**Kick-off: 2U rackmount external battery pack**

Customers of our 120 V rack UPS want longer runtime without buying a bigger UPS. We need an add-on battery pack that the UPS charges and draws from. Plan for 8,000 a year, at a middle price: cost matters, but so does trust.

**Electrical**
- 120 V DC nominal, at least 1,000 Wh. The UPS charger is set for sealed lead-acid, floating at up to 138 V.
- The UPS draws up to 2,700 W, down to 100 V.
- Up to ten packs chain to one UPS, which counts them by a 22 kΩ resistor between a sense contact and minus. The UPS team will adopt the DC connector you design.
- The lead reaches a unit up to 3U above or below.

**Fit**
- EIA-310, 2U: 482.6 mm over the ears, holes 465.1 mm apart. At most 450 mm wide between the posts and 88.1 mm high.
- At most 40 mm in front of the posts, and 850 mm behind their face with plugs and cable bends.
- Our rack rails carry the rear. Their grooves take a plate edge 2 mm thick and 72 mm high, 221 mm from the pack's centre plane, centred 3.3 mm below the middle of the ears, 550 to 650 mm back.
- Our floor stand holds the pack on its left side, by four M4 threads in each side, 335, 355, 414 and 434 mm behind the ears' front and 29 mm above their middle.

**Use**
- Indoors, 0 to 40 °C.
- Two people install it: 65 kg at most.
- Every 3 to 5 years one person renews the batteries from the front, without tools, while the load runs. Nothing lifted then exceeds 25 kg, our one-person limit, and nothing may slide out and fall.
- The front trim pulls off by hand at 60 N or less.
- A jointed test finger reaches nothing live at any stage of that work. Touchable metal is earthed and every feed fused.

We have sheet-metal, machining and assembly shops, and regular suppliers of castings, mouldings, extrusions, springs, die-cut goods, cable and fasteners.

## Design

**Twenty blocks in 2U**

Ten 12 V blocks in series give 120 V. At 100 V, 2,700 W is 27 A; I size the current path for 28 A. The load must run while batteries are changed, so I need at least two strings, each able to carry the whole current for a while.

One string of ten 9 Ah blocks would give 1,080 Wh. But such a block weighs about 2.5 kg, so ten reach 25 kg before there is a tray around them, and with the string out the load drops. Two strings of 5 Ah blocks give 120 V x 10 Ah = 1,200 Wh. At 1.95 kg a block, a string weighs 19.5 kg. Its tray, lid and end stop add about 3 kg, so a cartridge comes to about 23 kg.

The block is 90 x 70 x 101 mm. Only the 70 mm side fits upright in 2U. Four blocks across at 90 mm take 360 of the 429 mm inside the case, which leaves room for two trays and a divider. Turned the other way, four at 101 mm plus 6 mm terminals take 428 mm and leave none. So each cartridge has two columns of five rows, at a pitch of 111 mm: the 101 mm block and a 10 mm foam spacer, above which the terminals stand.

The tray is 192 x 582 x 74.5 mm, in 1 mm galvanised sheet. Its bay is 194 mm wide, for 1 mm of play a side. Behind the bulkhead I keep 45.6 mm for wiring, and the rear panel ends 640 mm behind the ears' front.

**Carrying the weight**

The case is a 1.5 mm steel pan with 1.2 mm inner panels and cover. Ears bear the front and cleats the rear. With 56.4 kg spread over about 570 mm, each side wall sees 277 N x 570 / 8 = 19.7 Nm. At a seating notch the wall is 76.5 mm deep, so its modulus is 1.5 x 76.5² / 6 = 1,460 mm³ and the stress about 13.5 MPa. The walls are ample; the floor between them is the softer part. A divider channel therefore runs down the middle, tied to the bulkhead at the rear and to a 130 mm deep front rail. All of these are spot-welded, so the floor stays supported with the cover off. How far its front sags under a drawn cartridge, where only the flat sill and rail span the case, has to be worked out; the pan may need thicker sheet, as the tray leaves a flange only 2 mm of height.

Three 2 mm runners in each bay carry the tray. Ribs in the front rail, 1.5 mm above the lid, stop it tipping up. When the pack stands on its left side, the lower cartridge lies on the two edges of a guide rail and the upper one on the divider's web.

**Changing a cartridge on a live bus**

A hand plug at the front is the simple choice. But the gap from tray to grille is 25 mm and my connector's prongs are 30 mm long, and the user would handle a cable at 120 V. I choose a blind-mating plug at the rear. The jack floats 1.5 mm each way on its bosses, and a 2 mm funnel leads the prongs in.

Each pole has its own prong and cell. The power blades are 8.4 x 1.2 mm copper and stand 17 mm behind the jack's mouth, in cells only 10.1 mm high. I estimate that a test finger gets about 14 mm in. The contacts lie wholly inside the prongs. In a bay they wipe 6.2 mm on the power blades, and earth makes 2.5 mm earlier. Two brass leaves of 7.1 x 0.8 mm give 11.4 mm². Brass conducts at about 28% of copper, so that counts as 3.2 mm² of copper, or 8.8 A/mm² at 28 A.

While one cartridge is drawn, the other holds the bus voltage, so the parting contacts break little voltage. Pulling the last cartridge under load would draw an arc, and the instructions must forbid it. Before release, a lock between the bays must be added that holds either cartridge in while the other is out; how service then empties a pack off load has to be worked out.

For access, one full-width door would expose both strings, and a drop-down door would be in the way of hands taking the tray from below. Two doors on one central pin fold back 178 degrees, each onto the other. Knurled captive screws hold them. Buttons on the back of each door leave the tray 1 mm of forward play, and the jack can move back 0.5 mm on its bosses, so with the door shut 4.7 mm of power wipe remains, less tolerances still to be summed.

A stainless spring catch in each guide rail drops into a window in the tray's side, and into a second window after 230 mm of travel. There the centre of mass, about 280 mm from the tray's front, is still some 44 mm behind the front ends of the runners. A second press lets the tray out. The teeth are undercut, so a pull draws them in.

The bezel is PC-ABS with a perforated steel grille. Pegs locate it, and sloped hooks snap into windows in the pan and let go under a pull.

**Current, earth and the lead**

Each string has a 30 A, 300 V DC fuse in its cartridge. The output lead and the expansion socket each have another on the bulkhead. Power wires are 6 mm². Plus, minus and sense meet at a bought three-stud junction block, with the 22 kΩ resistor beside it. Cover, doors, rear panel and trays have earth connections on bare metal, and a separate lead earths the pack to the next unit.

The grille sits in the plastic bezel, and a tray whose plug has parted slides on painted runners, so neither would keep an earth by itself. Each gets a 0.3 mm stainless leaf. The grille's is welded to a tab, and a bare spot on the right door presses it back 0.8 mm, with about 2.5 N. The tray's hangs from the front rail and rubs on the lid, which is screwed to the tray, zinc on zinc. On the floor of the bay it would push the tray away, and the ribs let that rise 1.5 mm; from above, any rise only presses it harder. It reaches 6.1 mm down where the lid leaves it 4.6 mm, so it presses with about 1.8 N, and with 3.6 N when the lid meets the ribs. Its free 22 mm then see about 530 MPa, which hard-rolled 301 bears. It lets go when only some 30 mm of the tray is left in the pack.

The lead uses the cartridge's plug, with a hood and thumb latch. Its socket is a third jack, with a sense blade in the middle. The cord has 560 mm between glands. At 3U the straight run is √(270² + 133²) = 301 mm. Two quarter turns at 52 mm radius add 163 mm, so 464 mm is enough.

**Making 8,000 a year**

Large sheets (pan, cover, divider, bulkhead, rear panel, tray) are turret-punched and bent on a brake, which needs no large dies. Smaller pieces (doors, ears, cleats, handles, hinge brackets) justify stamping dies. They keep one inside radius, and doors and cleats take embossed spacing. The lid's outline, plain but for its two legs and the 1 mm slot beside each, suits a compound die.

The bezel and connector shells are moulded in V0 grades, with draft and even walls. The plug shells and hoods need only a straight pull; the bezel needs a slide at each end. Contacts and blades are stamped and tinned, and the earth springs are stamped from stainless strip. Foam and liners are cut on steel-rule dies. Blocks, fuses, junction block, resistor, glands, cable and fasteners are bought.

**Order of assembly**

The bays' earth springs are welded to the front rail and the inner panels into the pan, which is then powder-coated with threads, springs and earth points masked. The wiring space is fitted while its top and rear are open. The rear panel is built up on the bench, then screwed in, and the cover follows once its earth wire is on. Each string is also built on the bench, row by row, while its terminals lie open, then lowered into its tray. Cartridges slide in, the doors go on their pin, and the bezel snaps on last.

**Check against the brief**

- Voltage and energy: met at the blocks' rated capacity, 120 V and 1,200 Wh against 1,000; a fast discharge yields less.
- 2,700 W at 100 V: the path is sized for 28 A against 27 A. The 30 A fuses run at 27 / 30 = 90%; their derating at 40 °C must be checked with the maker, and larger ones fitted if it falls short. Temperature rise is to be tested, above all with one string carrying everything; runtime is then short.
- Float at 138 V: 13.8 V a block, the usual upper limit at 25 °C, and within the fuses' 300 V DC rating.
- Ten packs and counting: socket and 22 kΩ resistor provided; a full chain is to be tested. Nine packs read 2.44 kΩ and ten 2.20, so the resistor must be ordered to 1%. The first pack's lead carries the whole load.
- Lead reach of 3U: met, 464 of 560 mm, to a socket placed as on this pack.
- Rack: met, 482.6 mm and 465.1 mm; 444 of 450 mm wide over the cleats, 86.6 of 88.1 mm high over the ears.
- Front: met, 29 of 40 mm beyond the posts.
- Rear: met, about 771 of 850 mm with the next pack's plug and a 52 mm cord bend.
- Rails: met, 2 x 72 mm edge at 221 mm, from 573 to 623 mm back, within 550 to 650.
- Floor stand: threads provided; the divider's web under a cartridge is to be tested.
- 0 to 40 °C: vents and no fan; to be tested.
- Renewal every 3 to 5 years: not shown. Each 10 °C above 25 °C roughly halves lead-acid life; the blocks' life at 40 °C, and whether the charger lowers its float there, are to be asked.
- Mass: met, 56.4 of 65 kg. A cartridge is estimated at about 23 of 25 kg, and is to be weighed. That is still a heavy lift from a low rack.
- Front change without tools: met by layout, with two knurled screws and a catch. The change under load is to be tested.
- No falling out: the stop is provided; its strength is to be tested.
- Trim pull: estimated at 22 to 45 N, less the 2.5 N with which the grille's spring pushes, to be tested.
- Finger safety: to be tested; the margin is about 3 mm.
- Fuses: met, one for each string and each outgoing feed.
- Earths: met by layout. The grille and a sliding tray have their springs, pressed back 0.8 mm and 1.5 to 3 mm. The other panels have theirs, and ears and cleats rely on their screws and handles on their rivets, under whose heads the paint must be kept off; resistance is to be tested.
- Price: not costed; this must be done before release.

Two more points stay open. The legs that guard a cartridge's plug reach only 5 mm past it, so they protect it against a flat face met squarely, and the cartridge must be laid down flat. The plug still needs a cap or a deeper guard. The end stop's pair alone ends 30 mm above the tray's underside, below the centre of mass at about 37 mm, so a cartridge stood on its rear end would lean on the plug, and a cracked prong could bare 120 V. The lid's edges therefore run on as a second pair, just as long and 68.5 to 74.5 mm up. Should all 226 N of a cartridge rest on these two, at 8 mm² each, they see 14 MPa; a knock is to be tested. The feed fuses sit low enough for them to pass, and the feed wires drop below them between the bays. And the two feed fuses can be reached only with the cover off, so the pack has to come out of a full rack. They must move within reach, or the buyer be asked to agree to that. One need is missed: nothing yet stops the last cartridge from being pulled under load, as the model does not have the lock between the bays.

design.py (build123d, millimetres) builds the pieces and their assembly, and ends with product, the parts list, where each made piece names the folder of its shop programs. Its other words: bodies: what moves as one, the first standing still; joins: how the copies of a body hold; joints: a tree, each at 0 in the pose drawn; after: joints that move first; holds_by: the pair that keeps a setting, or hand, or load; stops: copies that meet at the end of a range; cables: drawn only; order: each copy with the way it comes from, and how far; show: about six seconds of the product at work; stands: false if it is held, hung or bolted down; mounted: what a wall, door or bench holds; comes_out: pulls right out; bends: pressed aside as the other moves; limbs: a latch, tab or flap that bends as part of its piece; yearly: how many are made in a year; spec: the ratings, loads, sizes and flows of such a product; tools: tool points with their payload. Part 1 of 2:

FILE: design.py
"""2U rack-mount external battery pack, 120 V DC: two cartridges of ten 12 V blocks behind a snap-on bezel."""
import math
from itertools import pairwise

from build123d import *


X, Y, Z = Vector(1, 0, 0), Vector(0, 1, 0), Vector(0, 0, 1)
BOTH = (1, -1)

# Chassis; y = 0 is the front of the ears
HALF, DEPTH, BOTTOM, TOP = 216, 640, 1.5, 86.5
PAN_T, T = 1.5, 1.2  # the pan's sheet, and that of cover and inner panels
FLOOR, INSIDE, UNDER, LEDGE = BOTTOM + PAN_T, HALF - PAN_T, TOP - T, TOP - 2 * T
WALL_TOP, SKIRT_X, SKIRT_END, SEAT_Z = 80.5, INSIDE - 0.4, 76.5, 78
SEAM_YS = [150 + 116 * k for k in range(4)]  # sight holes in the cover's skirt, each with a seating tab behind it
SEAT_BEHIND, SPARE_NOTCH_Y = 8, 186
SIDE_HOLE_YS, SIDE_PORT = (335, 355, 414, 434), (190, 66)
RAIL_W, COVER_Y, CORNER_X, SPINE_X = 42, 18, 204, -3
RAIL_END, PANEL_SCREW_ZS = 130, (20, 62)  # the front rail runs on under the cover; screws of the rear panel
RAIL_SCREW_Y, COVER_SCREW_Y, REAR_SCREW_Y = 9, 30, 632
SPINE_SCREW_YS, REAR_SCREW_XS = (95, 355), (-CORNER_X, -28, 66, CORNER_X)
HEAD_D, HEAD_H = 6.5, 0.85  # flush screws with undercut heads, of no one make
BAY_X, SPINE, LIP_H = 105, 8, 9  # two bays, 194 wide
GUIDE_X, GUIDE_H, GUIDE_Y, JAMB_X = 202, 40, 34, 203.5  # side guides and door jambs
BULKHEAD_Y, FLANGE = 592, 15  # bulkhead and rear panel
PANEL_PLAY = 0.3  # a side: the rear panel goes into the pan after both are coated
RUNNER_XS, RUNNER_H = (-80, 0, 80), 2  # runners in the floor of each bay

# Catches: one holds each cartridge at home, and stops it again on its way out
CATCH_T, CATCH_W, CATCH_X, CATCH_ROOT, CATCH_TIP, CATCH_BEND = 0.8, 10, 207.7, 88, -15, 3.5
TOOTH_X, TOOTH_Y, UNDERCUT, ARM_END, CATCH_SCREW_YS = 198.2, 19, 15, 66, (94, 106)
WINDOW, WINDOW_Y, TRAVEL = (9, 23), 9.5, 230  # in the tray's sides

# Ears: rack 19, 2U (EIA-310)
RACK_W, RACK_HOLES, RACK_STEPS = 482.6, 465.1, (22.225, 38.1)
EAR_T, EAR_H, EAR_L, EAR_SLOT, EAR_WINDOW = 2, 86.6, 50, (10, 6.4), 20
EAR_Z, EAR_SCREW_YS, EAR_SCREW_DZ = EAR_H / 2, (20, 40), 29  # its four screws
CLEAT_Y, CLEAT_Z, CLEAT, CLEAT_OFF = 600, 40, (50, 72), 4
CLEAT_SCREW_DZ = 16

# Bezel and grille
MID, BEZEL_H, BEZEL_D, BEZEL_WALL, CREASE = 43, 83.4, 22, 2.5, 32.6
FACE_R, FACE_Y = 160, -23.7  # the hollow face: its radius, and where its middle lies
RECESS, RECESS_DEPTH, LATTICE_Y = (203.4, 29.5), 1.2, -19
GRILLE, GRILLE_T, END_BOW = (202, 28), 0.6, 1.1  # half sizes at the corners; the ends bow outward
SLOT, SLOT_PITCH, ROW_PITCH, ROWS, PER_ROW = (4.9, 1), 6.13, 2.17, 23, 64
CELLS, CELL_PITCH, FOLD_Y, TAB_Y = 8, 50.4, -22, -13  # ribs behind the grille, ends of its folds and tabs
TAB_W, TAB_XS = 12, [CELL_PITCH * k for k in (-3.5, -1.5, 1.5, 3.5)]
SPRING_T, SPRING_X = 0.3, 31.4  # earth springs, and where the grille's stands: between a button and the vents of the door
POCKET_Y, POCKET_H, POCKET_DEPTH = (-19.5, -3), 77, 1.5  # finger pockets in the ends
HOOK_W, HOOK_Y, BARB, HOOK_BEND, PEG_L = 24, 22, 1.2, 3.5, 13  # snap hooks and pegs

# Doors
PIVOT_Y, PIN_D, PIN_L, EYE, LUG_Z, BRACKET_T = -8, 5, 75, 5.5, 36.5, 2  # both turn on one pin
DOOR_T, DOOR_END, DOOR_PLAY, DOOR_OPEN, DOOR_EARTH = 1.5, 213, 0.3, 178, (38, 6)
DOOR_SCREW_X, DOOR_SCREW_DZ, UNDO, FERRULE_D, BRACKET_EARTH_Y = 207, 23, 10 * 360, 6.4, 28

# Cartridge, from the middle of its lower front edge
TRAY_W, TRAY_L, TRAY_H, TRAY_T, TRAY_Y, TRAY_Z = 192, 582, 74.5, 1, 6, FLOOR + RUNNER_H
BLOCK, BLADE_X, BLADE_Z = (90, 101, 70), 35, 58  # 12 V 5 Ah block on its side; terminals 6.35 x 0.8
CHANNEL, FRONT_GAP, ROW_GAP, SPACER, END_PAD, LINER_T, PAD_T = 5.2, 6, 10, (184, 32), (150, 56, 8), 0.5, 3
COLUMN_X, BLOCK_Z = (CHANNEL + BLOCK[0]) / 2, TRAY_T + LINER_T
ROW_YS = [TRAY_T + FRONT_GAP + k * (BLOCK[1] + ROW_GAP) for k in range(5)]
STACK_END, BACK = ROW_YS[-1] + BLOCK[1], TRAY_L - TRAY_T
STOP_Y, STOP_T, STOP_H, LEG_Z, LEG_OUT = STACK_END + ROW_GAP, 1.5, 35, (11, 30), 34  # end stop behind the blocks, and its legs
LID_LIP, LID_SKIRT, LID_SCREW_X, LID_SCREW_Z, TOP_PAD_X = 14, 24, 70, 66, 84
LID_LEG = (3, 6)  # angles that run on from the lid's edges, as long as the end stop's legs
HANDLE_T, HANDLE_W, HANDLE_SPAN, HANDLE_OUT, HANDLE_Z = 2, 25, 93, 22, MID - TRAY_Z
RIVETS = [(s * 55, dz) for s in BOTH for dz in (-6, 6)]
PLUG_Z, FUSE_X, FUSE_Z, FUSE_OUT, FUSE_TAB, FUSE_SCREW_DX, EARTH_X, EARTH_Z = 53, 63, 42, 9, 23, 16, -70, 48

# Three-pole blade connector for 6 mm2 wire: each pole has a prong and a cell of its own
POLES, BLADE_W, BLADE_T, WIRE_D, CORD_D = (-15, 0, 15), 8.4, 1.2, 4.7, 13
PRONG, NOSE_L, PRONG_WALL, SHELL_WALL, PLUG_FLANGE, PLUG_SCREW_X = (12.8, 9.6), 30, 1.6, 2, (66, 33, 2.5), 28
NOSE, NOSE_PLAY, FUNNEL = (POLES[2] - POLES[0] + PRONG[0], PRONG[1]), 0.25, 2
COLLAR, COLLAR_L = [size + 2 * (NOSE_PLAY + FUNNEL + 0.7) for size in NOSE], 4  # the jack's mouth stands through its panel
JACK_FLANGE, JACK_SCREW_X, JACK_FLOOR, JACK_END, BLADE_EYE, TAIL_END = (88, 24, 2.5), 37, 28, 30.5, 35, 39
BOSS_D, BOSS_H, FLOAT, WASHER_T = 6, T + 0.5, 1.5, 0.8  # a bay's jack hangs by two bosses in wide holes, and floats to meet its plug
POWER_TIP, EARTH_TIP, SENSE_TIP = 13, 10.5, 14.5  # behind the panel, beyond a finger's reach: earth makes first, sense last
CONTACT_T, CUP, STUB_L, SLEEVE_L = 0.8, (-1.2, 6.5), 1.2, 3
HOOD_Y, HOOD_W, HOOD_L = -PLUG_FLANGE[2] - SHELL_WALL, 46, 40  # the lead's hood
LATCH_W, LATCH_T, LATCH_BARB, LATCH_ROOT = 14, 2.5, 1.8, -22
LATCH_Y, LATCH_Z = COLLAR_L + 0.3 - HOOD_Y, PLUG_FLANGE[1] / 2 + 3  # its barb catches behind the socket's panel

# Wiring space
JACK_Z, REAR, PORT_Z = TRAY_Z + PLUG_Z, DEPTH - T, 24
SOCKET_X, GLAND_X, FEED_FUSE_X, FEED_FUSE_Z = 135, -135, 178, 44
REAR_EARTH_XS, PAN_STUD, PANEL_STUD, COVER_STUD = (-95, 70), (-178, 617), (-178, 45), (-150, 620)
JUNCTION_X, JUNCTION_Y, JUNCTION_STUD_DX, STUD_PITCH, RESISTOR_X, RESISTOR_LUG = -52, 610, 34, 20, 42, 22
PILOT_D, CLEAR_M3, CLEAR_M4, GLAND_HOLE = 2.4, 3.4, 4.5, 20.2
RESISTOR_FEET = [(s * 9.15, s * 9.9) for s in BOTH]
BLOCK_STUDS = [(JUNCTION_X + s * JUNCTION_STUD_DX, JUNCTION_Y) for s in BOTH]
RESISTOR_SCREWS = [(RESISTOR_X + x, JUNCTION_Y + y) for x, y in RESISTOR_FEET]  # driven from below: their nuts lie against the housing, and don't turn

# Crimp ring terminals M4, for 1.5 to 2.5 and for 4 to 6 mm2: ring, thickness, barrel and bore
SMALL_RING, LARGE_RING = (8, 0.8, 4.2, 2.3), (9.5, 1, 5.6, 3.6)
EARTH_LEAD_D = 4.2  # 4 mm2, for fuses of 30 A

# Weld stud, ISO 13918 PT
WELD_STUD_M = 4  # thread, major diameter
WELD_STUD_PITCH = 0.7  # thread pitch
WELD_STUD_L = 8  # length from the sheet, flange included
WELD_STUD_FLANGE = 5.5  # flange diameter
WELD_STUD_H = 1  # flange thickness, 0.7 to 1.4


def on(point, normal, along=None):
    return Plane(point, x_dir=along or (Y if Vector(normal).X else X), z_dir=normal)


# Forms in the sheet: each with the plane of the face that it rises from
M3, M4 = {"form": "extrude", "tap": 3, "h": 1.1}, {"form": "extrude", "tap": 4, "h": 1.2}
SINK = {"form": "countersink", "d": HEAD_D, "hole": HEAD_D - 2 * HEAD_H}
EAR_SCREWS = [(y, EAR_Z + s * EAR_SCREW_DZ) for y in EAR_SCREW_YS for s in BOTH]
CLEAT_SCREWS = [(CLEAT_Y, CLEAT_Z + s * CLEAT_SCREW_DZ) for s in BOTH]
COVER_SCREWS = [*[(x, COVER_SCREW_Y) for x in (-CORNER_X, SPINE_X, CORNER_X)], *[(SPINE_X, y) for y in SPINE_SCREW_YS],
                *[(x, REAR_SCREW_Y) for x in REAR_SCREW_XS]]
PAN_FORMS = [
    *[(M4 | {"h": 1.4}, on((s * INSIDE, y, z), -s * X)) for s in BOTH for y, z in EAR_SCREWS + CLEAT_SCREWS + [(y, EAR_Z + EAR_SCREW_DZ) for y in SIDE_HOLE_YS]],
    *[(M3 | {"h": 1.3}, on((s * CORNER_X, y, LEDGE - PAN_T), -Z)) for s in BOTH for y in (RAIL_SCREW_Y, COVER_SCREW_Y)],
    *[(M3 | {"h": 1.3}, on((s * DOOR_SCREW_X, DOOR_T + PAN_T, MID + k * DOOR_SCREW_DZ), Y)) for s in BOTH for k in BOTH],
    *[(SINK, on((s * HALF, REAR_SCREW_Y, z), s * X)) for s in BOTH for z in PANEL_SCREW_ZS],
    *[(SINK, on((x, y, BOTTOM), -Z)) for x, y in RESISTOR_SCREWS],
    *[({"form": "emboss", "l": 560, "w": 8, "r": 3, "h": RUNNER_H}, on((s * BAY_X + x, 292, FLOOR), Z, Y)) for s in BOTH for x in RUNNER_XS],
]
COVER_FORMS = [
    *[(SINK, on((x, y, TOP), Z)) for x, y in COVER_SCREWS],
    *[({"form": "bridge", "l": 9, "w": WALL_TOP - SEAT_Z, "h": 1.4}, on((s * SKIRT_X, y + SEAT_BEHIND, (SEAT_Z + WALL_TOP) / 2), s * X))
      for s in BOTH for y in SEAM_YS],
]
RAIL_FORMS = [
    *[(SINK, on((s * CORNER_X, RAIL_SCREW_Y, UNDER), Z)) for s in BOTH],
    *[({"form": "emboss", "l": 120, "w": 8, "r": 3, "h": 3.1}, on((s * BAY_X, COVER_SCREW_Y, LEDGE), -Z)) for s in BOTH],  # keep the cartridges down
]
DIVIDER_FORMS = [(M3, on((SPINE_X, y, LEDGE - T * (y < RAIL_END)), -Z)) for y in (COVER_SCREW_Y, *SPINE_SCREW_YS)]
GUIDE_FORMS = [({"form": "emboss", "l": 24, "w": 12, "r": 2, "h": INSIDE - T - CATCH_X - CATCH_T}, on((INSIDE - T, CATCH_ROOT + 12, 0), -X))]  # seat of the catch
BULKHEAD_FORMS = [({"form": "emboss", "d": 6, "h": BULKHEAD_Y - TRAY_Y - TRAY_L}, on((s * BAY_X + k * 70, 0, TRAY_Z + STOP_H - 2), -Y)) for s in BOTH for k in BOTH]
REAR_FORMS = [
    *[(M3, on((x, REAR_SCREW_Y - REAR, LEDGE), -Z)) for x in REAR_SCREW_XS],
    *[(M3, on((s * (INSIDE - PANEL_PLAY - T), REAR_SCREW_Y - REAR, z), -s * X)) for s in BOTH for z in PANEL_SCREW_ZS],
    *[(M4, on((x, 0, PORT_Z), -Y)) for x in REAR_EARTH_XS],  # earth screws for its own lead and for the next pack's
]
BRACKET_FORMS = [(M4, on((SPINE - T, BRACKET_EARTH_Y, 0), X))]
DOOR_FORMS = [
    *[({"form": "emboss", "d": 6, "h": TRAY_Y - DOOR_T - 1}, on((BAY_X + s * 84, DOOR_T, k * 17), Y)) for s in BOTH for k in BOTH],
    (M4 | {"h": 1.4}, on((DOOR_EARTH[0], DOOR_T, DOOR_EARTH[1]), Y)),
]
CLEAT_FORMS = [({"form": "emboss", "l": CLEAT[1] - 18, "w": CLEAT[0] - 18, "r": 4, "h": CLEAT_OFF}, on((CLEAT_OFF, 0, 0), -X, Z))]
GRILLE_FORMS = [({"form": "lance", "w": 5, "l": 3.5, "rise": 16}, on((x, LATTICE_Y + 2, s * GRILLE[1]), s * Z, -s * X)) for x in TAB_XS for s in BOTH]
TRAY_FORMS = [
    *[(M3, on((s * LID_SCREW_X, y, LID_SCREW_Z), way)) for s in BOTH for y, way in ((TRAY_T, Y), (BACK, -Y))],
    (M4, on((EARTH_X, TRAY_L, EARTH_Z), Y)),
    *[(M3, on((s * PLUG_SCREW_X, TRAY_L, PLUG_Z), Y)) for s in BOTH],
    *[({"form": "lance", "w": CHANNEL - 0.2, "l": 8, "rise": 90}, on((0, y + BLOCK[1] / 2, TRAY_T), Z)) for y in ROW_YS],
]


def box(x, y, z):
    """A block between two values on each axis."""
    return Solid.make_box(*(abs(b - a) for a, b in (x, y, z)), Plane((min(x), min(y), min(z))))


def folded(axis, points, t, start, end, r=None):
    """Sheet t thick, to the left of a line of points, bent with inside radius r, from start to end along an axis."""
    plane, way = {"x": (Plane.YZ, 1), "y": (Plane.XZ, -1), "z": (Plane.XY, 1)}[axis]
    near, r = [Vector(p) for p in points], r or t
    normals = [Z.cross(b - a).normalized() for a, b in pairwise(near)]
    mitres = [normals[0], *((m + n) / (1 + m.dot(n)) for m, n in pairwise(normals)), normals[-1]]
    far = [p + m * t for p, m in zip(near, mitres)]
    with BuildPart() as sheet:
        with BuildSketch(plane.offset(way * start)) as section:
            Polygon(*near, *far[::-1], align=None)
            for (m, n), *pair in zip(pairwise(normals), near[1:], far[1:]):
                for corner, radius in zip(pair[::-1] if m.cross(n).Z > 0 else pair, (r, r + t)):
                    fillet(section.vertices().sort_by_distance(corner)[0], radius)
        extrude(amount=way * (end - start))
    return sheet.part


def form_solids(f, t):
    """What a form adds above a sheet's face at z = 0, and what it takes from the sheet."""
    h = f.get("h", 0)
    with BuildPart() as raised:
        if f["form"] == "emboss":
            with BuildSketch():
                Circle(f["d"] / 2 + h) if "d" in f else RectangleRounded(f["l"] + 2 * h, f["w"] + 2 * h, f["r"] + h)
            extrude(amount=h, taper=45)
        elif f["form"] == "bridge":
            with BuildSketch(Plane.XZ):
                Trapezoid(f["l"], h, 45, align=(Align.CENTER, Align.MIN))
            extrude(amount=f["w"] / 2, both=True)
        elif f["form"] == "lance":
            with Locations(Location((0, -f["l"] / 2, -t / 2), (f["rise"], 0, 0))):
                Box(f["w"], f["l"], t, align=(Align.CENTER, Align.MIN, Align.CENTER))
        elif f["form"] == "extrude":
            Cylinder((f["tap"] + t) / 2, h, align=(Align.CENTER, Align.CENTER, Align.MIN))
        else:
            cone = Solid.make_cone(f["d"] / 2, f["hole"] / 2, (f["d"] - f["hole"]) / 2, Plane.YX)
            return None, cone + Solid.make_cylinder(f["hole"] / 2, t, Plane(-Z * t))
    if f["form"] == "lance":
        return raised.part, box((-f["w"] / 2, f["w"] / 2), (-f["l"] / 2, f["l"] / 2), (-t, 0)) - raised.part
    return raised.part, Solid.make_cylinder(f["tap"] / 2, t + h, Plane(-Z * t)) if "tap" in f else Pos(0, 0, -t) * raised.part


def press_forms(forms, t):
    """Presses forms into the part that is being built."""
    made = [(plane, *form_solids(f, t)) for f, plane in forms]
    add([plane * raised for plane, raised, _ in made if raised])
    add([plane * hollow for plane, _, hollow in made], mode=Mode.SUBTRACT)


def make_pan():
    front = DOOR_T + 2 * PAN_T
    with BuildPart() as pan:
        add(folded("y", [(0, BOTTOM), (HALF, BOTTOM), (HALF, WALL_TOP)], PAN_T, front, DEPTH))
        add(folded("y", [(HALF, WALL_TOP), (HALF, LEDGE), (CORNER_X - 6, LEDGE)], PAN_T, front, RAIL_W - 2))  # ledge for the front rail
        add(box((0, HALF - 6), (0, front), (BOTTOM, FLOOR)))  # sill
        for s in BOTH:  # jambs for the door screws
            z = MID + s * (DOOR_SCREW_DZ + 0.5)
            add(folded("z", [(JAMB_X, DOOR_T), (HALF, DOOR_T), (HALF, front + 1)], PAN_T, z - 10, z + 10))
        with BuildSketch(Plane.YZ.offset(HALF)):
            with Locations([(y + SEAT_BEHIND, WALL_TOP) for y in SEAM_YS] + [(SPARE_NOTCH_Y, WALL_TOP)]):
                Rectangle(10, 2 * (WALL_TOP - SEAT_Z))
            with Locations((HOOK_Y, MID)):  # window for the bezel's hook
                Rectangle(7, HOOK_W + 0.6, align=(Align.MIN, Align.CENTER))
            with Locations(SIDE_PORT):
                Circle(3)
        extrude(amount=-PAN_T, mode=Mode.SUBTRACT)
        mirror(about=Plane.YZ)
        with Locations([(*stud, FLOOR) for stud in (PAN_STUD, *BLOCK_STUDS)]):  # for flush studs
            Hole(2, PAN_T)
        press_forms(PAN_FORMS, PAN_T)
    return pan.part


def make_cover():
    side = SKIRT_X
    with BuildPart() as cover:
        add(folded("y", [(side, SKIRT_END), (side, TOP), (-side, TOP), (-side, SKIRT_END)], T, RAIL_W + 3, DEPTH))
        add(box((2 * T - side, side - 2 * T), (COVER_Y, RAIL_W + 3), (UNDER, TOP)))
        with BuildSketch(Plane.YZ):
            with Locations([(y, WALL_TOP) for y in SEAM_YS]):
                Circle(1.25)
        extrude(amount=HALF, both=True, mode=Mode.SUBTRACT)
        press_forms(COVER_FORMS, T)
    return cover.part


def make_front_rail():
    """Welded to the pan's ledges and to the divider, whose top it holds back as a deep beam."""
    with BuildPart() as rail:
        add(box((-INSIDE, INSIDE), (0, RAIL_W), (LEDGE, UNDER)))
        add(box((3 * T - SKIRT_X, SKIRT_X - 3 * T), (RAIL_W, RAIL_END), (LEDGE, UNDER)))
        with Locations([(x, y, UNDER) for x, y in COVER_SCREWS if y < RAIL_END]):
            Hole(CLEAR_M3 / 2)
        press_forms(RAIL_FORMS, T)
    return rail.part


def make_divider():
    """It carries the floor between the bays: its tab stands on the bulkhead, and the front rail keeps it from tilting."""
    front, end, relief = 4 * T, BULKHEAD_Y - FLANGE - 1, LEDGE - 4
    with BuildPart() as divider:
        add(folded("y", [(-SPINE, FLOOR + LIP_H), (-SPINE, FLOOR), (SPINE, FLOOR), (SPINE, UNDER), (-SPINE, UNDER)], T, front, end))
        add(box((-SPINE, SPINE), (front, RAIL_END + 2), (relief, UNDER)), mode=Mode.SUBTRACT)
        add(folded("y", [(SPINE, relief), (SPINE, LEDGE), (-SPINE, LEDGE)], T, front, RAIL_END - 1))  # bears the front rail
        add(folded("z", [(SPINE, end), (SPINE, BULKHEAD_Y), (-SPINE, BULKHEAD_Y)], T, MID - 28, MID + 28))
        with Locations(on((SPINE, BRACKET_EARTH_Y, MID), X)):  # the hinge bracket's collar locates it here
            Hole(3.1, T)
        press_forms(DIVIDER_FORMS, T)
    return divider.part

def make_guide_rail():
    """A channel on the right wall, whose edges guide the cartridge, also when the pack stands on its side. Turned over, it is the left one."""
    h = GUIDE_H / 2
    with BuildPart() as rail:
        add(folded("y", [(GUIDE_X, -h), (INSIDE, -h), (INSIDE, h), (GUIDE_X, h)], T, GUIDE_Y, BULKHEAD_Y - FLANGE - 1))
        with BuildSketch():  # lead-in
            Polygon((GUIDE_X, GUIDE_Y), (GUIDE_X + 3, GUIDE_Y), (GUIDE_X, GUIDE_Y + 12), align=None)
        extrude(amount=h, both=True, mode=Mode.SUBTRACT)
        press_forms(GUIDE_FORMS, T)
        with Locations([on((CATCH_X, y, 0), -X) for y in CATCH_SCREW_YS]):
            Hole(2.1)  # clinch nut M3
    return rail.part

def make_catch():
    """A stiff channel with two hooked teeth, on a short leaf. A tray that goes in pushes the teeth aside;
    one that comes out draws them in, and is held until a finger presses the tip outward."""
    r, back = 4 * CATCH_T, CATCH_X + CATCH_T
    h, rim, heel, toe = CATCH_W / 2 + r + CATCH_T, GUIDE_X + 0.5, CATCH_X - r - 0.1, TOOTH_Y - 9.5
    throat = TOOTH_Y - (rim - TOOTH_X) * math.tan(math.radians(UNDERCUT))
    with BuildPart() as catch:
        add(folded("y", [(TOOTH_X, -h), (back, -h), (back, h), (TOOTH_X, h)], CATCH_T, toe, ARM_END, r))
        with BuildSketch():
            Polygon((back, toe), (back, ARM_END), (rim, ARM_END), (rim, throat), (TOOTH_X, TOOTH_Y), (TOOTH_X, TOOTH_Y - 1.5), (heel, toe), align=None)
        extrude(amount=h, both=True, mode=Mode.INTERSECT)
        add(folded("z", [(CATCH_X, CATCH_SCREW_YS[1] + 6), (CATCH_X, CATCH_TIP + 8), (CATCH_X + 1.7, CATCH_TIP)], CATCH_T, -CATCH_W / 2, CATCH_W / 2, r))
        fillet(catch.edges().filter_by(lambda edge: edge.center().Y < CATCH_TIP + 0.2 and edge.length < 1), 2.5)
        with Locations([on((CATCH_X, y, 0), -X) for y in CATCH_SCREW_YS]):
            Hole(CLEAR_M3 / 2)
    return catch.part


def make_bay_spring():
    """A leaf under the front rail, beside the rib, which earths a cartridge that slides below it; it is drawn 1.5 into the lid."""
    return folded("x", [(2, -SPRING_T), (8, -SPRING_T), (30, -6.1), (32.5, -5.6)], SPRING_T, -5, 5, 1)


def cross_panel(side):
    """A panel across the pan, its front at y = 0, with four flanges forward."""
    lip, wide, high = T - FLANGE, side - 2 * T - 2, SKIRT_END - 3
    with BuildPart() as panel:
        add(folded("x", [(lip, FLOOR), (T, FLOOR), (T, UNDER), (lip + 3, UNDER)], T, -wide, wide))
        add(folded("z", [(side, lip), (side, T), (-side, T), (-side, lip)], T, FLOOR + 5, high))
    return panel.part


def jack_holes(x, z, play):
    with BuildSketch() as holes:
        with Locations((x, z)):
            Rectangle(COLLAR[0] + 2 * play + 0.4, COLLAR[1] + 2 * play + 0.4)
            with GridLocations(2 * JACK_SCREW_X, 0, 2, 1):
                Circle(BOSS_D / 2 + play)
    return holes.sketch


def make_bulkhead():
    with BuildPart() as bulkhead:
        add(cross_panel(INSIDE))
        with BuildSketch(Plane.XZ):
            add([jack_holes(s * BAY_X, JACK_Z, FLOAT) for s in BOTH])
            with Locations([(s * FEED_FUSE_X + k * FUSE_SCREW_DX, FEED_FUSE_Z) for s in BOTH for k in BOTH]):
                Circle(CLEAR_M3 / 2)
            with Locations([(s * BAY_X, TRAY_Z + sum(LEG_Z) / 2) for s in BOTH]):
                with GridLocations(TRAY_W - 2 * TRAY_T - STOP_T, 0, 2, 1):  # for the end stops' legs
                    Rectangle(6, LEG_Z[1] - LEG_Z[0] + 6)
            with Locations([(s * BAY_X, TRAY_Z + TRAY_H - LID_LEG[1] / 2) for s in BOTH]):
                with GridLocations(TRAY_W - 2 * TRAY_T - 0.6 - LID_LEG[0], 0, 2, 1):  # for the lids' legs
                    Rectangle(LID_LEG[0] + 4.5, LID_LEG[1] + 5)
            with Locations([(s * BAY_X, 25) for s in BOTH]), GridLocations(8, 8, 12, 3):  # vents
                Circle(2.25)
        extrude(amount=-T, mode=Mode.SUBTRACT)
        press_forms(BULKHEAD_FORMS, T)
    return bulkhead.part


def make_rear_panel():
    with BuildPart() as panel:
        add(cross_panel(INSIDE - PANEL_PLAY))
        with BuildSketch(Plane.XZ):
            add(jack_holes(SOCKET_X, PORT_Z, 0.2))
            with Locations((SOCKET_X, PORT_Z + LATCH_Z + LATCH_T + 0.55)):  # for the plug's latch
                Rectangle(LATCH_W + 2, LATCH_T + LATCH_BARB + 0.7, align=(Align.CENTER, Align.MAX))
            with Locations((GLAND_X, PORT_Z)):
                Circle(GLAND_HOLE / 2)
            with Locations(PANEL_STUD):
                Circle(2)
            with Locations((0, 52)), GridLocations(8, 8, 16, 6):  # vents
                Circle(2.25)
        extrude(amount=-T, mode=Mode.SUBTRACT)
        press_forms(REAR_FORMS, T)
    return panel.part


def make_hinge_bracket():
    """A channel on the divider's web, whose flanges run forward as the lugs of the hinge; their round noses lead the cartridges in."""
    web, edge, nose, front = SPINE - T, 3 - SPINE, SPINE + 0.2, DOOR_T + 2
    with BuildPart() as bracket:
        add(folded("y", [(edge, -LUG_Z), (web, -LUG_Z), (web, LUG_Z), (edge, LUG_Z)], BRACKET_T, front, RAIL_W))
        with BuildSketch(Plane.XY.offset(LUG_Z - BRACKET_T), Plane.XY.offset(-LUG_Z)), Locations((0, PIVOT_Y)):
            Circle(nose)
            Rectangle(2 * nose, nose + 0.3, align=(Align.CENTER, Align.MIN))
            with Locations((edge, 0)):
                Rectangle(web - edge - 2 * BRACKET_T, front - PIVOT_Y, align=Align.MIN)
            Circle(PIN_D / 2, mode=Mode.SUBTRACT)
        extrude(amount=BRACKET_T)
        with Locations(on((web, RAIL_W / 2, 20), X)):
            Hole(2)  # locates it in the welding jig
        press_forms(BRACKET_FORMS, BRACKET_T)
    return bracket.part


def make_door():
    """The right door, from the middle of the front. Turned over, it is the left one; the eyes nest, so each folds back onto the other."""
    top = LUG_Z - BRACKET_T - DOOR_PLAY
    low, root = top - DOOR_T - DOOR_PLAY, EYE + 0.5
    with BuildPart() as door:
        add(folded("x", [(PIVOT_Y, -low), (DOOR_T, -low), (DOOR_T, top), (PIVOT_Y, top)], DOOR_T, root, GUIDE_X - 3))
        add(box((root, DOOR_END), (0, DOOR_T), (2 * DOOR_T - low, low - 2 * DOOR_T)))
        add(box((CATCH_X - 1.7, DOOR_END), (0, DOOR_T), (-HOOK_W / 2 - 2, HOOK_W / 2 + 2)), mode=Mode.SUBTRACT)  # clears the catch and the bezel's hook
        fillet(door.edges().filter_by(Axis.Y).group_by(Axis.X)[-1] + door.edges().filter_by(Axis.Z).group_by(Axis.Y)[0].group_by(Axis.X)[-1], 2)
        with BuildSketch(Plane.XY.offset(top - DOOR_T), Plane.XY.offset(-low)), Locations((0, PIVOT_Y)):  # hinge eyes
            Circle(EYE)
            Rectangle(root, EYE, align=Align.MIN)
            Circle(PIN_D / 2 + 0.1, mode=Mode.SUBTRACT)
        extrude(amount=DOOR_T)
        with BuildSketch(Plane.XZ):
            with Locations((BAY_X, 0)):
                RectangleRounded(HANDLE_SPAN + 8, HANDLE_W + 6, 3)
                with GridLocations(9, 46, 16, 2):  # vents
                    Circle(2.25)
            with Locations([(DOOR_SCREW_X, s * DOOR_SCREW_DZ) for s in BOTH]):
                Circle(FERRULE_D / 2)
        extrude(amount=-DOOR_T, mode=Mode.SUBTRACT)
        press_forms(DOOR_FORMS, DOOR_T)
    return door.part


def make_ear():
    reach = RACK_W / 2 - HALF
    with BuildPart() as ear:
        add(folded("z", [(0, EAR_L), (0, 0), (reach, 0)], EAR_T, -EAR_H / 2, EAR_H / 2))
        add([box((0, EAR_T), (14, EAR_L), (s * (EAR_SCREW_DZ + 8), s * EAR_H)) for s in BOTH], mode=Mode.SUBTRACT)
        add(box((0, 2 * EAR_T), (0, EAR_L), (-EAR_WINDOW, EAR_WINDOW)), mode=Mode.SUBTRACT)  # leaves two arms along the side
        add(box((0.3, 2 * EAR_T), (0, EAR_T), (EAR_T - EAR_WINDOW, EAR_WINDOW - EAR_T)))  # tongue that closes up to the bezel
        fillet(ear.edges().filter_by(Axis.Y).group_by(Axis.X)[-1] + ear.edges().filter_by(Axis.X).group_by(Axis.Y)[-1], 3)
        with BuildSketch(Plane.XZ):
            with Locations([(RACK_HOLES / 2 - HALF, s * z) for z in RACK_STEPS for s in BOTH]):
                SlotOverall(*EAR_SLOT)
        extrude(amount=-EAR_T, mode=Mode.SUBTRACT)
        with Locations([on((EAR_T, y, z - EAR_Z), X) for y, z in EAR_SCREWS]):
            Hole(CLEAR_M4 / 2, EAR_T)
    return ear.part


def make_cleat():
    """Its rim stands off the side and runs in the rail's grooves."""
    with BuildPart() as cleat:
        with BuildSketch(Plane.YZ.offset(CLEAT_OFF)):
            RectangleRounded(*CLEAT, 6)
        extrude(amount=EAR_T)
        press_forms(CLEAT_FORMS, EAR_T)
        with Locations([on((EAR_T, 0, s * CLEAT_SCREW_DZ), X) for s in BOTH]):
            Hole(CLEAR_M4 / 2)
    return cleat.part


def face_y(z, depth=0):
    """Where the bezel's hollow face, or a face so much deeper, lies at a height."""
    return FACE_Y - FACE_R + math.sqrt((FACE_R + depth) ** 2 - z * z)


def bowed_prism(x, z, taper=0):
    """An outline with bowed ends, from the lattice forward."""
    with BuildPart() as prism:
        with BuildSketch(Plane.XZ.offset(-LATTICE_Y)):
            with BuildLine():
                for s in BOTH:
                    Line((-x, s * z), (x, s * z))
                    ThreePointArc((s * x, -z), (s * (x + END_BOW), 0), (s * x, z))
            make_face()
        extrude(amount=10, taper=taper)
    return prism.part


def bezel_body(side, plan):
    """The body that has a side view and a plan, each given for one half, with the hollow face in front."""
    with BuildPart() as body:
        with BuildSketch(Plane.YZ):
            with BuildLine():
                Polyline(*[(y, -z) for y, z in side[-2::-1]], *side[:-1])
                ThreePointArc(side[-2], side[-1], (side[-2][0], -side[-2][1]))
            make_face()
        extrude(amount=HALF + 1, both=True)
        with BuildSketch():
            Polygon(*plan[::-1], *[(-x, y) for x, y in plan], align=None)
        extrude(amount=BEZEL_H, both=True, mode=Mode.INTERSECT)
    return body.part


def bezel_skin():
    """The bezel's outside, with the grille's recess and the grooves for its folds."""
    high, crease_y = BEZEL_H / 2, face_y(CREASE)
    with BuildPart() as skin:
        add(bezel_body([(0, high), (-BEZEL_D, high - 0.5), (crease_y, CREASE), (FACE_Y, 0)], [(HALF, 0), (HALF - 1, -BEZEL_D), (HALF - 4.2, crease_y - 1)]))
        add(bowed_prism(*RECESS, -1) & Solid.make_cylinder(FACE_R + RECESS_DEPTH, 2 * HALF, on((-HALF, FACE_Y - FACE_R, 0), X)), mode=Mode.SUBTRACT)
        with BuildSketch(Plane.XZ.offset(-FOLD_Y - 0.5)):
            with GridLocations(0, 2 * GRILLE[1] - 1.6, 1, 2):
                Rectangle(2 * GRILLE[0] + 1, 2)
        extrude(amount=6, taper=-1, mode=Mode.SUBTRACT)
    return skin.part


def make_bezel():
    high, end = BEZEL_H / 2 - BEZEL_WALL, INSIDE - 2.6
    with BuildPart() as bezel:
        add(bezel_skin())
        side = [(0, high), (1.4 - BEZEL_D, high - 0.5), (face_y(CREASE) + 3, CREASE + 0.4), (FACE_Y + BEZEL_WALL, 0)]
        room = bezel_body(side, [(end, 0), (end - 1, -BEZEL_D - 3)])
        add(room - bowed_prism(RECESS[0] + 1, RECESS[1] + 1, -1), mode=Mode.SUBTRACT)
        with BuildSketch(Plane.XZ.offset(-LATTICE_Y)):  # lattice that backs the grille
            with GridLocations(CELL_PITCH, 19.3, CELLS, 3):
                Rectangle(CELL_PITCH - 1.5, 17.9)
        extrude(amount=8, taper=1, mode=Mode.SUBTRACT)
        for s in BOTH:
            with BuildSketch(Plane.XY):  # finger pocket
                corners = zip(POCKET_Y + POCKET_Y[::-1], (POCKET_DEPTH, POCKET_DEPTH, -1, -1))
                Polygon(*[(s * (HALF + y / BEZEL_D - depth), y) for y, depth in corners][::s], align=None)
            extrude(amount=POCKET_H / 2, both=True, mode=Mode.SUBTRACT)
            with BuildSketch(Plane.XY):  # hook with a long lead-in, and a back of 53 degrees that lets go under a pull
                back, crest, tip = INSIDE - 0.5, INSIDE + BARB, HOOK_Y + 7
                hook = [(end, 0), (end + 0.3, tip), (back - 0.3, tip), (crest, HOOK_Y + 1.6), (crest, HOOK_Y + 1), (back, HOOK_Y - 0.3), (back, 0)]
                Polygon(*[(s * x, y) for x, y in hook][::-s], align=None)
            extrude(amount=HOOK_W / 2, both=True)
        with BuildSketch(Plane.XZ), GridLocations(2 * end + 2.1, 2 * high - 3.6, 2, 2):  # pegs that find the corners of the pan
            Rectangle(2.1, 3.6)
        extrude(amount=-PEG_L, taper=1)
        with BuildSketch(Plane.YZ):  # their points
            for s in BOTH:
                Polygon(*[(PEG_L - 7.5, s * high), (PEG_L, s * (high - 2.5)), (PEG_L, s * high)][::s], align=None)
        extrude(amount=HALF, both=True, mode=Mode.SUBTRACT)
    return bezel.part


def grille_band(half_width, angle):
    """The grille's sheet over an angle about its middle."""
    centre = Axis((0, FACE_Y - FACE_R, 0), X)
    with BuildPart() as band:
        with BuildSketch(), Locations((0, FACE_Y + RECESS_DEPTH - GRILLE_T / 2)):
            Rectangle(2 * half_width, GRILLE_T)
        revolve(axis=centre, revolution_arc=angle)
    return band.part.rotate(centre, -angle / 2)


ROW_ANGLE = math.degrees(ROW_PITCH / (FACE_R + RECESS_DEPTH - GRILLE_T / 2))


def grille_margin():
    """Where the grille's front leaves its curve, and the corner of its upper fold, as (y, z)."""
    lean = math.radians(ROWS * ROW_ANGLE / 2)
    z = (FACE_R + RECESS_DEPTH - GRILLE_T) * math.sin(lean)
    y = face_y(z, RECESS_DEPTH - GRILLE_T)
    return (y, z), (y - (GRILLE[1] - z) * math.tan(lean), GRILLE[1])


def grille_blank():
    """The grille without its slots."""
    start, corner = grille_margin()
    with BuildPart() as blank:
        add(folded("x", [(FOLD_Y, GRILLE[1]), corner, start], GRILLE_T, -GRILLE[0], GRILLE[0]))
        add([box((x - TAB_W / 2, x + TAB_W / 2), (FOLD_Y, TAB_Y), (GRILLE[1] - GRILLE_T, GRILLE[1])) for x in TAB_XS])
        mirror(about=Plane.XY)
        add(box((SPRING_X - 3, SPRING_X + 3), (FOLD_Y, TAB_Y), (GRILLE[1] - GRILLE_T, GRILLE[1])))  # bears the earth spring
        add(grille_band(HALF, ROWS * ROW_ANGLE) & bowed_prism(GRILLE[0], start[1] + 0.1))
        press_forms(GRILLE_FORMS, GRILLE_T)
    return blank.part


def make_grille():
    field, rows = (PER_ROW + 1) * SLOT_PITCH / 2, []
    for count in (PER_ROW, PER_ROW + 1):
        with BuildPart() as row:
            add(grille_band(field, ROW_ANGLE))
            with BuildSketch(Plane.XZ.offset(-FACE_Y)), GridLocations(SLOT_PITCH, 0, count, 1):
                SlotOverall(*SLOT)
            extrude(amount=-2 * RECESS_DEPTH, mode=Mode.SUBTRACT)
        rows.append(row.part)
    centre = Axis((0, FACE_Y - FACE_R, 0), X)
    first, *others = [rows[k % 2].rotate(centre, (k - ROWS // 2) * ROW_ANGLE) for k in range(ROWS)]
    return first.fuse(*others, glue=True).fuse(grille_blank() - grille_band(field, ROWS * ROW_ANGLE), glue=True)


def make_grille_spring():
    """A leaf under a tab of the grille, which earths it; its nose is drawn 0.8 into the door that it presses."""
    root = GRILLE[1] - GRILLE_T
    return folded("x", [(-1.1, root - 13.9), (1.4, root - 11.4), (TAB_Y + 0.5, root), (TAB_Y - 6, root)], SPRING_T, SPRING_X - 2.5, SPRING_X + 2.5, 1)


def make_tray():
    side, end, high = TRAY_W / 2, TRAY_W / 2 - 2 * TRAY_T - 1.5, TRAY_H - 2 * TRAY_T
    with BuildPart() as tray:
        add(folded("y", [(-side, TRAY_H), (-side, 0), (side, 0), (side, TRAY_H)], TRAY_T, 2 * TRAY_T, TRAY_L - 2 * TRAY_T))
        add(folded("x", [(0, high), (0, 0), (TRAY_L, 0), (TRAY_L, high)], TRAY_T, -end, end))
        with Locations([on((x, 0, HANDLE_Z + dz), -Y) for x, dz in RIVETS]):
            Hole(1.6, TRAY_T)
        with BuildSketch(Plane.XZ.offset(-TRAY_L)):
            with Locations((0, PLUG_Z)):
                Rectangle(NOSE[0] + 0.6, NOSE[1] + 0.6)
            with Locations([(FUSE_X + s * FUSE_SCREW_DX, FUSE_Z) for s in BOTH]):
                Circle(CLEAR_M3 / 2)
        extrude(amount=TRAY_T, mode=Mode.SUBTRACT)
        hooked = TOOTH_Y - (BAY_X + side - TRAY_T - TOOTH_X) * math.tan(math.radians(UNDERCUT)) - TRAY_Y
        with BuildSketch(Plane.YZ), Locations([(y, MID - TRAY_Z) for y in (WINDOW_Y, hooked + TRAVEL - WINDOW[0] / 2)]):  # windows for the catch
            Rectangle(*WINDOW)
        extrude(amount=side, both=True, mode=Mode.SUBTRACT)
        press_forms(TRAY_FORMS, TRAY_T)
    return tray.part


def make_end_stop():
    """A channel between the last spacer and the tray's rear wall. Its legs tie the tray's sides, and reach past the plug to guard it."""
    side, tip = TRAY_W / 2 - TRAY_T, TRAY_L + LEG_OUT
    with BuildPart() as stop:
        add(folded("z", [(-side, tip), (-side, STOP_Y), (side, STOP_Y), (side, tip)], STOP_T, *LEG_Z))
        fillet(stop.edges().filter_by(Axis.X).group_by(Axis.Y)[-1], 4)
        add(folded("x", [(BACK - 0.3, STOP_H), (STOP_Y, STOP_H), (STOP_Y, 3 * TRAY_T), (BACK - 0.3, 3 * TRAY_T)], STOP_T, 10 - side, side - 10))
    return stop.part


def make_lid():
    """Its skirts lie inside the tray's sides, its lips outside the ends."""
    side, skirt, low = TRAY_W / 2 - TRAY_T - 0.3, TRAY_H - LID_SKIRT, TRAY_H - LID_LIP
    with BuildPart() as lid:
        add(folded("y", [(side, skirt), (side, TRAY_H), (-side, TRAY_H), (-side, skirt)], TRAY_T, 3, TRAY_L - 3))
        add(folded("x", [(TRAY_L + TRAY_T, low), (TRAY_L + TRAY_T, TRAY_H), (-TRAY_T, TRAY_H), (-TRAY_T, low)], TRAY_T, 4 - side, side - 4))
        inner, foot = side - LID_LEG[0], TRAY_H - LID_LEG[1]
        for leg in ([(side, foot), (side, TRAY_H), (inner, TRAY_H)], [(-inner, TRAY_H), (-side, TRAY_H), (-side, foot)]):  # guard the plug from above
            add(folded("y", leg, TRAY_T, TRAY_L - 3, TRAY_L + LEG_OUT))
        with Locations([on((s * LID_SCREW_X, -TRAY_T, LID_SCREW_Z), -Y) for s in BOTH]):
            Hole(CLEAR_M3 / 2)
        with Locations((0, TRAY_L - 9, TRAY_H)), GridLocations(12, 0, 10, 1):  # vents
            Hole(2.25)
    return lid.part

def make_handle():
    x, foot, grip = HANDLE_SPAN / 2 - HANDLE_T, RIVETS[0][0] + 7, HANDLE_T - HANDLE_OUT
    with BuildPart() as handle:
        add(folded("z", [(foot, 0), (x, 0), (x, grip), (-x, grip), (-x, 0), (-foot, 0)], HANDLE_T, -HANDLE_W / 2, HANDLE_W / 2))
        ends = handle.edges().filter_by(Axis.Y).group_by(Axis.X)
        fillet(ends[0] + ends[-1], 3)
        with Locations([on((x, 0, dz), Y) for x, dz in RIVETS]):
            Hole(1.6, HANDLE_T)
    return handle.part


def pad(width, length, t):
    with BuildPart() as piece:
        with BuildSketch():
            RectangleRounded(width, length, 2)
        extrude(amount=t)
    return piece.part


def make_liner():
    return pad(BLOCK[0], STACK_END - 3, LINER_T)


def make_spacer():
    """Firm foam on a row's terminal face, which keeps the terminals clear of what follows."""
    return pad(*SPACER, ROW_GAP)


def make_end_pad():
    """It presses the string back against the end stop."""
    return pad(*END_PAD)


def make_side_pad():
    return pad(20, STACK_END - ROW_YS[0], PAD_T)


def make_top_pad():
    """Soft foam, narrow and next to a skirt, so that the lid stays flat."""
    return pad(10, STACK_END - ROW_YS[0], PAD_T)


def keyed(play):
    """The plug's three prongs in section: each is bevelled on one side, so it goes in one way only."""
    with BuildSketch() as prong:
        Rectangle(PRONG[0] + 2 * play, PRONG[1] + 2 * play)
        chamfer(prong.vertices().group_by(Axis.X)[0], 2.2 + 0.6 * play)
    return Sketch([Pos(x, 0) * prong.face() for x in POLES])

def make_plug_shell():
    """It mates along +y; y = 0 is the front of its flange. Each contact lies wholly inside its prong."""
    wide, high, thick = PLUG_FLANGE
    with BuildPart() as shell:
        with BuildSketch(Plane.XZ):
            RectangleRounded(wide, high, 4)
        extrude(amount=thick)
        with BuildSketch(Plane.XZ):
            add(keyed(0))
        extrude(amount=-NOSE_L, taper=0.6)
        chamfer(shell.edges().group_by(Axis.Y)[-1], 0.7)
        with BuildSketch(Plane.XZ.offset(PRONG_WALL - NOSE_L)):  # rooms for the contacts
            add(keyed(-PRONG_WALL))
        extrude(amount=NOSE_L + 1, taper=-0.6, mode=Mode.SUBTRACT)
        with BuildSketch(Plane.XZ.offset(PRONG_WALL - NOSE_L)), Locations([(x, 0) for x in POLES]):  # funnels for the blades
            Rectangle(BLADE_W + 0.4, BLADE_T + 0.6)
        extrude(amount=-PRONG_WALL, taper=-15, mode=Mode.SUBTRACT)
        with Locations([on((s * PLUG_SCREW_X, 0, 0), Y) for s in BOTH]):
            Hole(CLEAR_M3 / 2, thick)
    return shell.part


def hood_flange():
    with BuildPart() as flange:
        with BuildSketch(Plane.XZ):
            RectangleRounded(*PLUG_FLANGE[:2], 4)
        extrude(amount=SHELL_WALL, taper=1)
    return flange.part


def make_plug_hood():
    """It shuts the contacts in and backs them against the mating force; each wire leaves through a sleeve."""
    with BuildPart() as hood:
        add(hood_flange())
        with BuildSketch(Plane.XZ), Locations([(x, 0) for x in POLES]):
            Circle(4.2)
        extrude(amount=SHELL_WALL + SLEEVE_L, taper=1)
        with BuildSketch(Plane.XZ), Locations([(x, 0) for x in POLES]):
            Circle(WIRE_D / 2 + 0.15)
        extrude(amount=SHELL_WALL + SLEEVE_L, taper=-1, mode=Mode.SUBTRACT)
        with Locations([on((s * PLUG_SCREW_X, 0, 0), Y) for s in BOTH]):
            Hole(CLEAR_M3 / 2)
    return hood.part


def latch_plan(low, high):
    """The latch seen from above, between two heights; it is widest at its barb."""
    half = [(LATCH_W / 2 - 0.4, LATCH_ROOT - 3), (LATCH_W / 2, LATCH_Y + 0.8), (LATCH_W / 2 - 1.5, LATCH_Y + 6)]
    with BuildPart() as plan:
        with BuildSketch(Plane.XY.offset(low)):
            Polygon(*half, *[(-x, y) for x, y in half[::-1]], align=None)
        extrude(amount=high - low)
    return plan.part


def make_lead_hood():
    """A gland in its floor grips the cord, and its walls hold the gland's nut. A thumb on the latch frees the plug."""
    top, upper, tip = PLUG_FLANGE[1] / 2, LATCH_Z + LATCH_T, LATCH_Y + 6
    crest = upper + 0.35 + LATCH_BARB
    with BuildPart() as latch:
        with BuildSketch(Plane.YZ) as side:
            Polygon((LATCH_ROOT - 3, top - 1), (0, top - 1), (0, top), (LATCH_ROOT, top + 0.25), (LATCH_ROOT, LATCH_Z), (tip, LATCH_Z + 0.4), (tip, LATCH_Z + 1.5),
                    (LATCH_Y + 0.8, crest), (LATCH_Y, crest), (LATCH_Y, upper + 0.35), (LATCH_ROOT - 3, upper), align=None)
            fillet([corner for corner in side.vertices() if corner.X < LATCH_ROOT + 1 and corner.Y > top], 1)
        extrude(amount=LATCH_W, both=True)
        add(latch_plan(0, crest + 1), mode=Mode.INTERSECT)
    with BuildPart() as hood:
        with BuildSketch(Plane.XZ):
            RectangleRounded(HOOD_W, 2 * top, 4)
        extrude(amount=HOOD_L, taper=1)
        fillet(hood.faces().sort_by(Axis.Y)[0].edges(), 2)
        add([hood_flange(), latch.part])
        with BuildSketch(Plane.XZ):
            RectangleRounded(HOOD_W - 2 * SHELL_WALL, 2 * (top - SHELL_WALL), 2)
        extrude(amount=HOOD_L - SHELL_WALL, taper=1, mode=Mode.SUBTRACT)
        for d, mode in ((BOSS_D, Mode.ADD), (PILOT_D + 0.2, Mode.SUBTRACT)):
            with BuildSketch(Plane.XZ), GridLocations(2 * PLUG_SCREW_X, 0, 2, 1):
                Circle(d / 2)
            extrude(amount=10, taper=0.6, mode=mode)
        with Locations(on((0, -HOOD_L, 0), -Y)):
            Hole(GLAND_HOLE / 2, SHELL_WALL)
    return hood.part


def make_contact():
    """Two flared leaves on a channel into which the wire is soldered; each is drawn 0.4 into the blade that it presses."""
    r, (rear, root), gap, left, right = 2 * CONTACT_T, CUP, 2.5, -4.9, 4.6
    leaf = [(root, gap), (root + 3, gap), (NOSE_L - 4.6, BLADE_T / 2 - 0.55), (NOSE_L - 2, 1.8)]
    with BuildPart() as contact:
        add(folded("x", leaf, CONTACT_T, left + r + CONTACT_T, right, r))
        mirror(about=Plane.XY)
        add(folded("y", [(right, gap + CONTACT_T), (left, gap + CONTACT_T), (left, -gap - CONTACT_T), (right, -gap - CONTACT_T)], CONTACT_T, rear, root, r))
        add(box((right - 6, right), (rear - STUB_L, rear), (-gap - CONTACT_T, -gap)))  # stub of the carrier
    return contact.part


def make_jack_shell():
    """Its mouth faces -y; y = 0 lies on the back of the panel. Each blade stands deep in a cell of its own."""
    wide, high, thick = JACK_FLANGE
    mouth, throat = Plane.XZ.offset(COLLAR_L), [size + 2 * NOSE_PLAY for size in NOSE]
    with BuildPart() as shell:
        with BuildSketch(Plane.XZ):
            RectangleRounded(wide, high, 4)
        extrude(amount=-thick)
        with BuildSketch(Plane.XZ):
            RectangleRounded(*[size + 2 * SHELL_WALL for size in throat], 2.5)
        extrude(amount=-JACK_END, taper=0.6)
        fillet(shell.faces().filter_by(Plane.XZ).sort_by(Axis.Y)[1].inner_wires()[0].edges(), 0.8)
        with BuildSketch(Plane.XZ):
            RectangleRounded(*COLLAR, 0.8)
        extrude(amount=COLLAR_L, taper=0.6)
        with BuildSketch(mouth):
            add(keyed(NOSE_PLAY))
        extrude(amount=-COLLAR_L - JACK_FLOOR, taper=0.6, mode=Mode.SUBTRACT)
        for grown, depth, taper in ((0, FUNNEL + 1.5, 0.6), (FUNNEL, FUNNEL + 0.1, 45)):  # the funnel leads the prongs in before they meet the ribs
            with BuildSketch(mouth):
                Rectangle(*[size + 2 * grown for size in throat])
            extrude(amount=-depth, taper=taper, mode=Mode.SUBTRACT)
        with BuildSketch(Plane.XZ), Locations([(x, 0) for x in POLES]):
            Rectangle(BLADE_W - 0.08, BLADE_T - 0.08)
        extrude(amount=-TAIL_END, mode=Mode.SUBTRACT)
        for d, mode in ((BOSS_D, Mode.ADD), (PILOT_D + 0.2, Mode.SUBTRACT)):
            with BuildSketch(Plane.XZ.offset(BOSS_H)), GridLocations(2 * JACK_SCREW_X, 0, 2, 1):
                Circle(d / 2)
            extrude(amount=-10, taper=0.6, mode=mode)
    return shell.part


def blade(tip, staked=True):
    """Pressed into the jack up to its shoulder and staked behind the floor; the wire is soldered into its eye."""
    with BuildPart() as piece:
        with BuildSketch(Plane.XY.offset(-BLADE_T / 2)) as outline:
            with Locations((0, tip)):
                Rectangle(BLADE_W, TAIL_END - tip, align=(Align.CENTER, Align.MIN))
            chamfer(outline.vertices(), 1.2)
            with Locations((0, JACK_FLOOR)):
                Rectangle(BLADE_W + 2.4, 1.8, align=(Align.CENTER, Align.MAX))
            with Locations((0, BLADE_EYE)):
                Circle(1.7, mode=Mode.SUBTRACT)
            if staked:
                with Locations((0, JACK_END + 0.5)):
                    Rectangle(BLADE_W + 1, 1)
                with Locations([(s * BLADE_W / 2, JACK_END + 1.5) for s in BOTH]):
                    Rectangle(1, 1, mode=Mode.SUBTRACT)
        extrude(amount=BLADE_T)
    return piece.part


def make_power_blade():
    return blade(POWER_TIP)


def make_earth_blade():
    return blade(EARTH_TIP)


def make_sense_blade():
    return blade(SENSE_TIP)


# Bought parts

def turned(*profile):
    """A solid about z from (radius, z) points."""
    with BuildPart() as piece:
        with BuildSketch(Plane.XZ):
            Polygon(*profile, align=None)
        revolve(axis=Axis.Z)
    return piece.part


def screw(d, length, *head, point=0.1):
    """A shank below z = 0 and a head of (radius, z) points, with a cross recess."""
    top = head[-1][1]
    with BuildPart() as piece:
        add(turned((0, -length), ((0.5 - point) * d, -length), (d / 2, point * d - length), *head, (0, top)))
        with BuildSketch(Plane.XY.offset(top)):
            Rectangle(0.9 * d, 0.2 * d)
            Rectangle(0.2 * d, 0.9 * d)
        extrude(amount=-0.28 * d, mode=Mode.SUBTRACT)
    return piece.part


def pan_screw(d, length, head, high):
    return screw(d, length, (d / 2, 0), (head / 2, 0), (head / 2, 0.45 * high), (0.3 * head, high))


def hexagon(across, z0, z1, bore):
    with BuildPart() as piece:
        with BuildSketch(Plane.XY.offset(z0)):
            RegularPolygon(across / 2, 6, major_radius=False)
            Circle(bore / 2, mode=Mode.SUBTRACT)
        extrude(amount=z1 - z0)
    return piece.part


def make_block():
    """On its side, foot at y = 0; plus is the terminal at +x."""
    wide, long, high = BLOCK
    with BuildPart() as block:
        add(box((-wide / 2, wide / 2), (0, long), (0, high)))
        fillet(block.edges().filter_by(Axis.Y), 3)
        for s in BOTH:
            add(folded("x", [(long + 6, BLADE_Z - 6), (long + 6, BLADE_Z + 5), (long, BLADE_Z + 5)], 0.8, s * BLADE_X - 3.175, s * BLADE_X + 3.175))
    return block.part


def make_fuse_holder():
    """An open base, its back at y = 0, with the fuse clipped into its top; a general outline, of no one make"""
    with BuildPart() as holder:
        add(box((-26, 26), (-2 * FUSE_OUT, 0), (-5, 11)))
        with Locations(on((0, -FUSE_OUT, 11), X)):
            Cylinder(5.15, 38.4, mode=Mode.SUBTRACT)
        add([box((s * FUSE_TAB - 0.4, s * FUSE_TAB + 0.4), (-FUSE_OUT - 3.2, 3.2 - FUSE_OUT), (11, 19)) for s in BOTH])
        with Locations([on((s * FUSE_SCREW_DX, 0, 0), Y) for s in BOTH]):
            Hole(PILOT_D / 2, 11)
    return holder.part
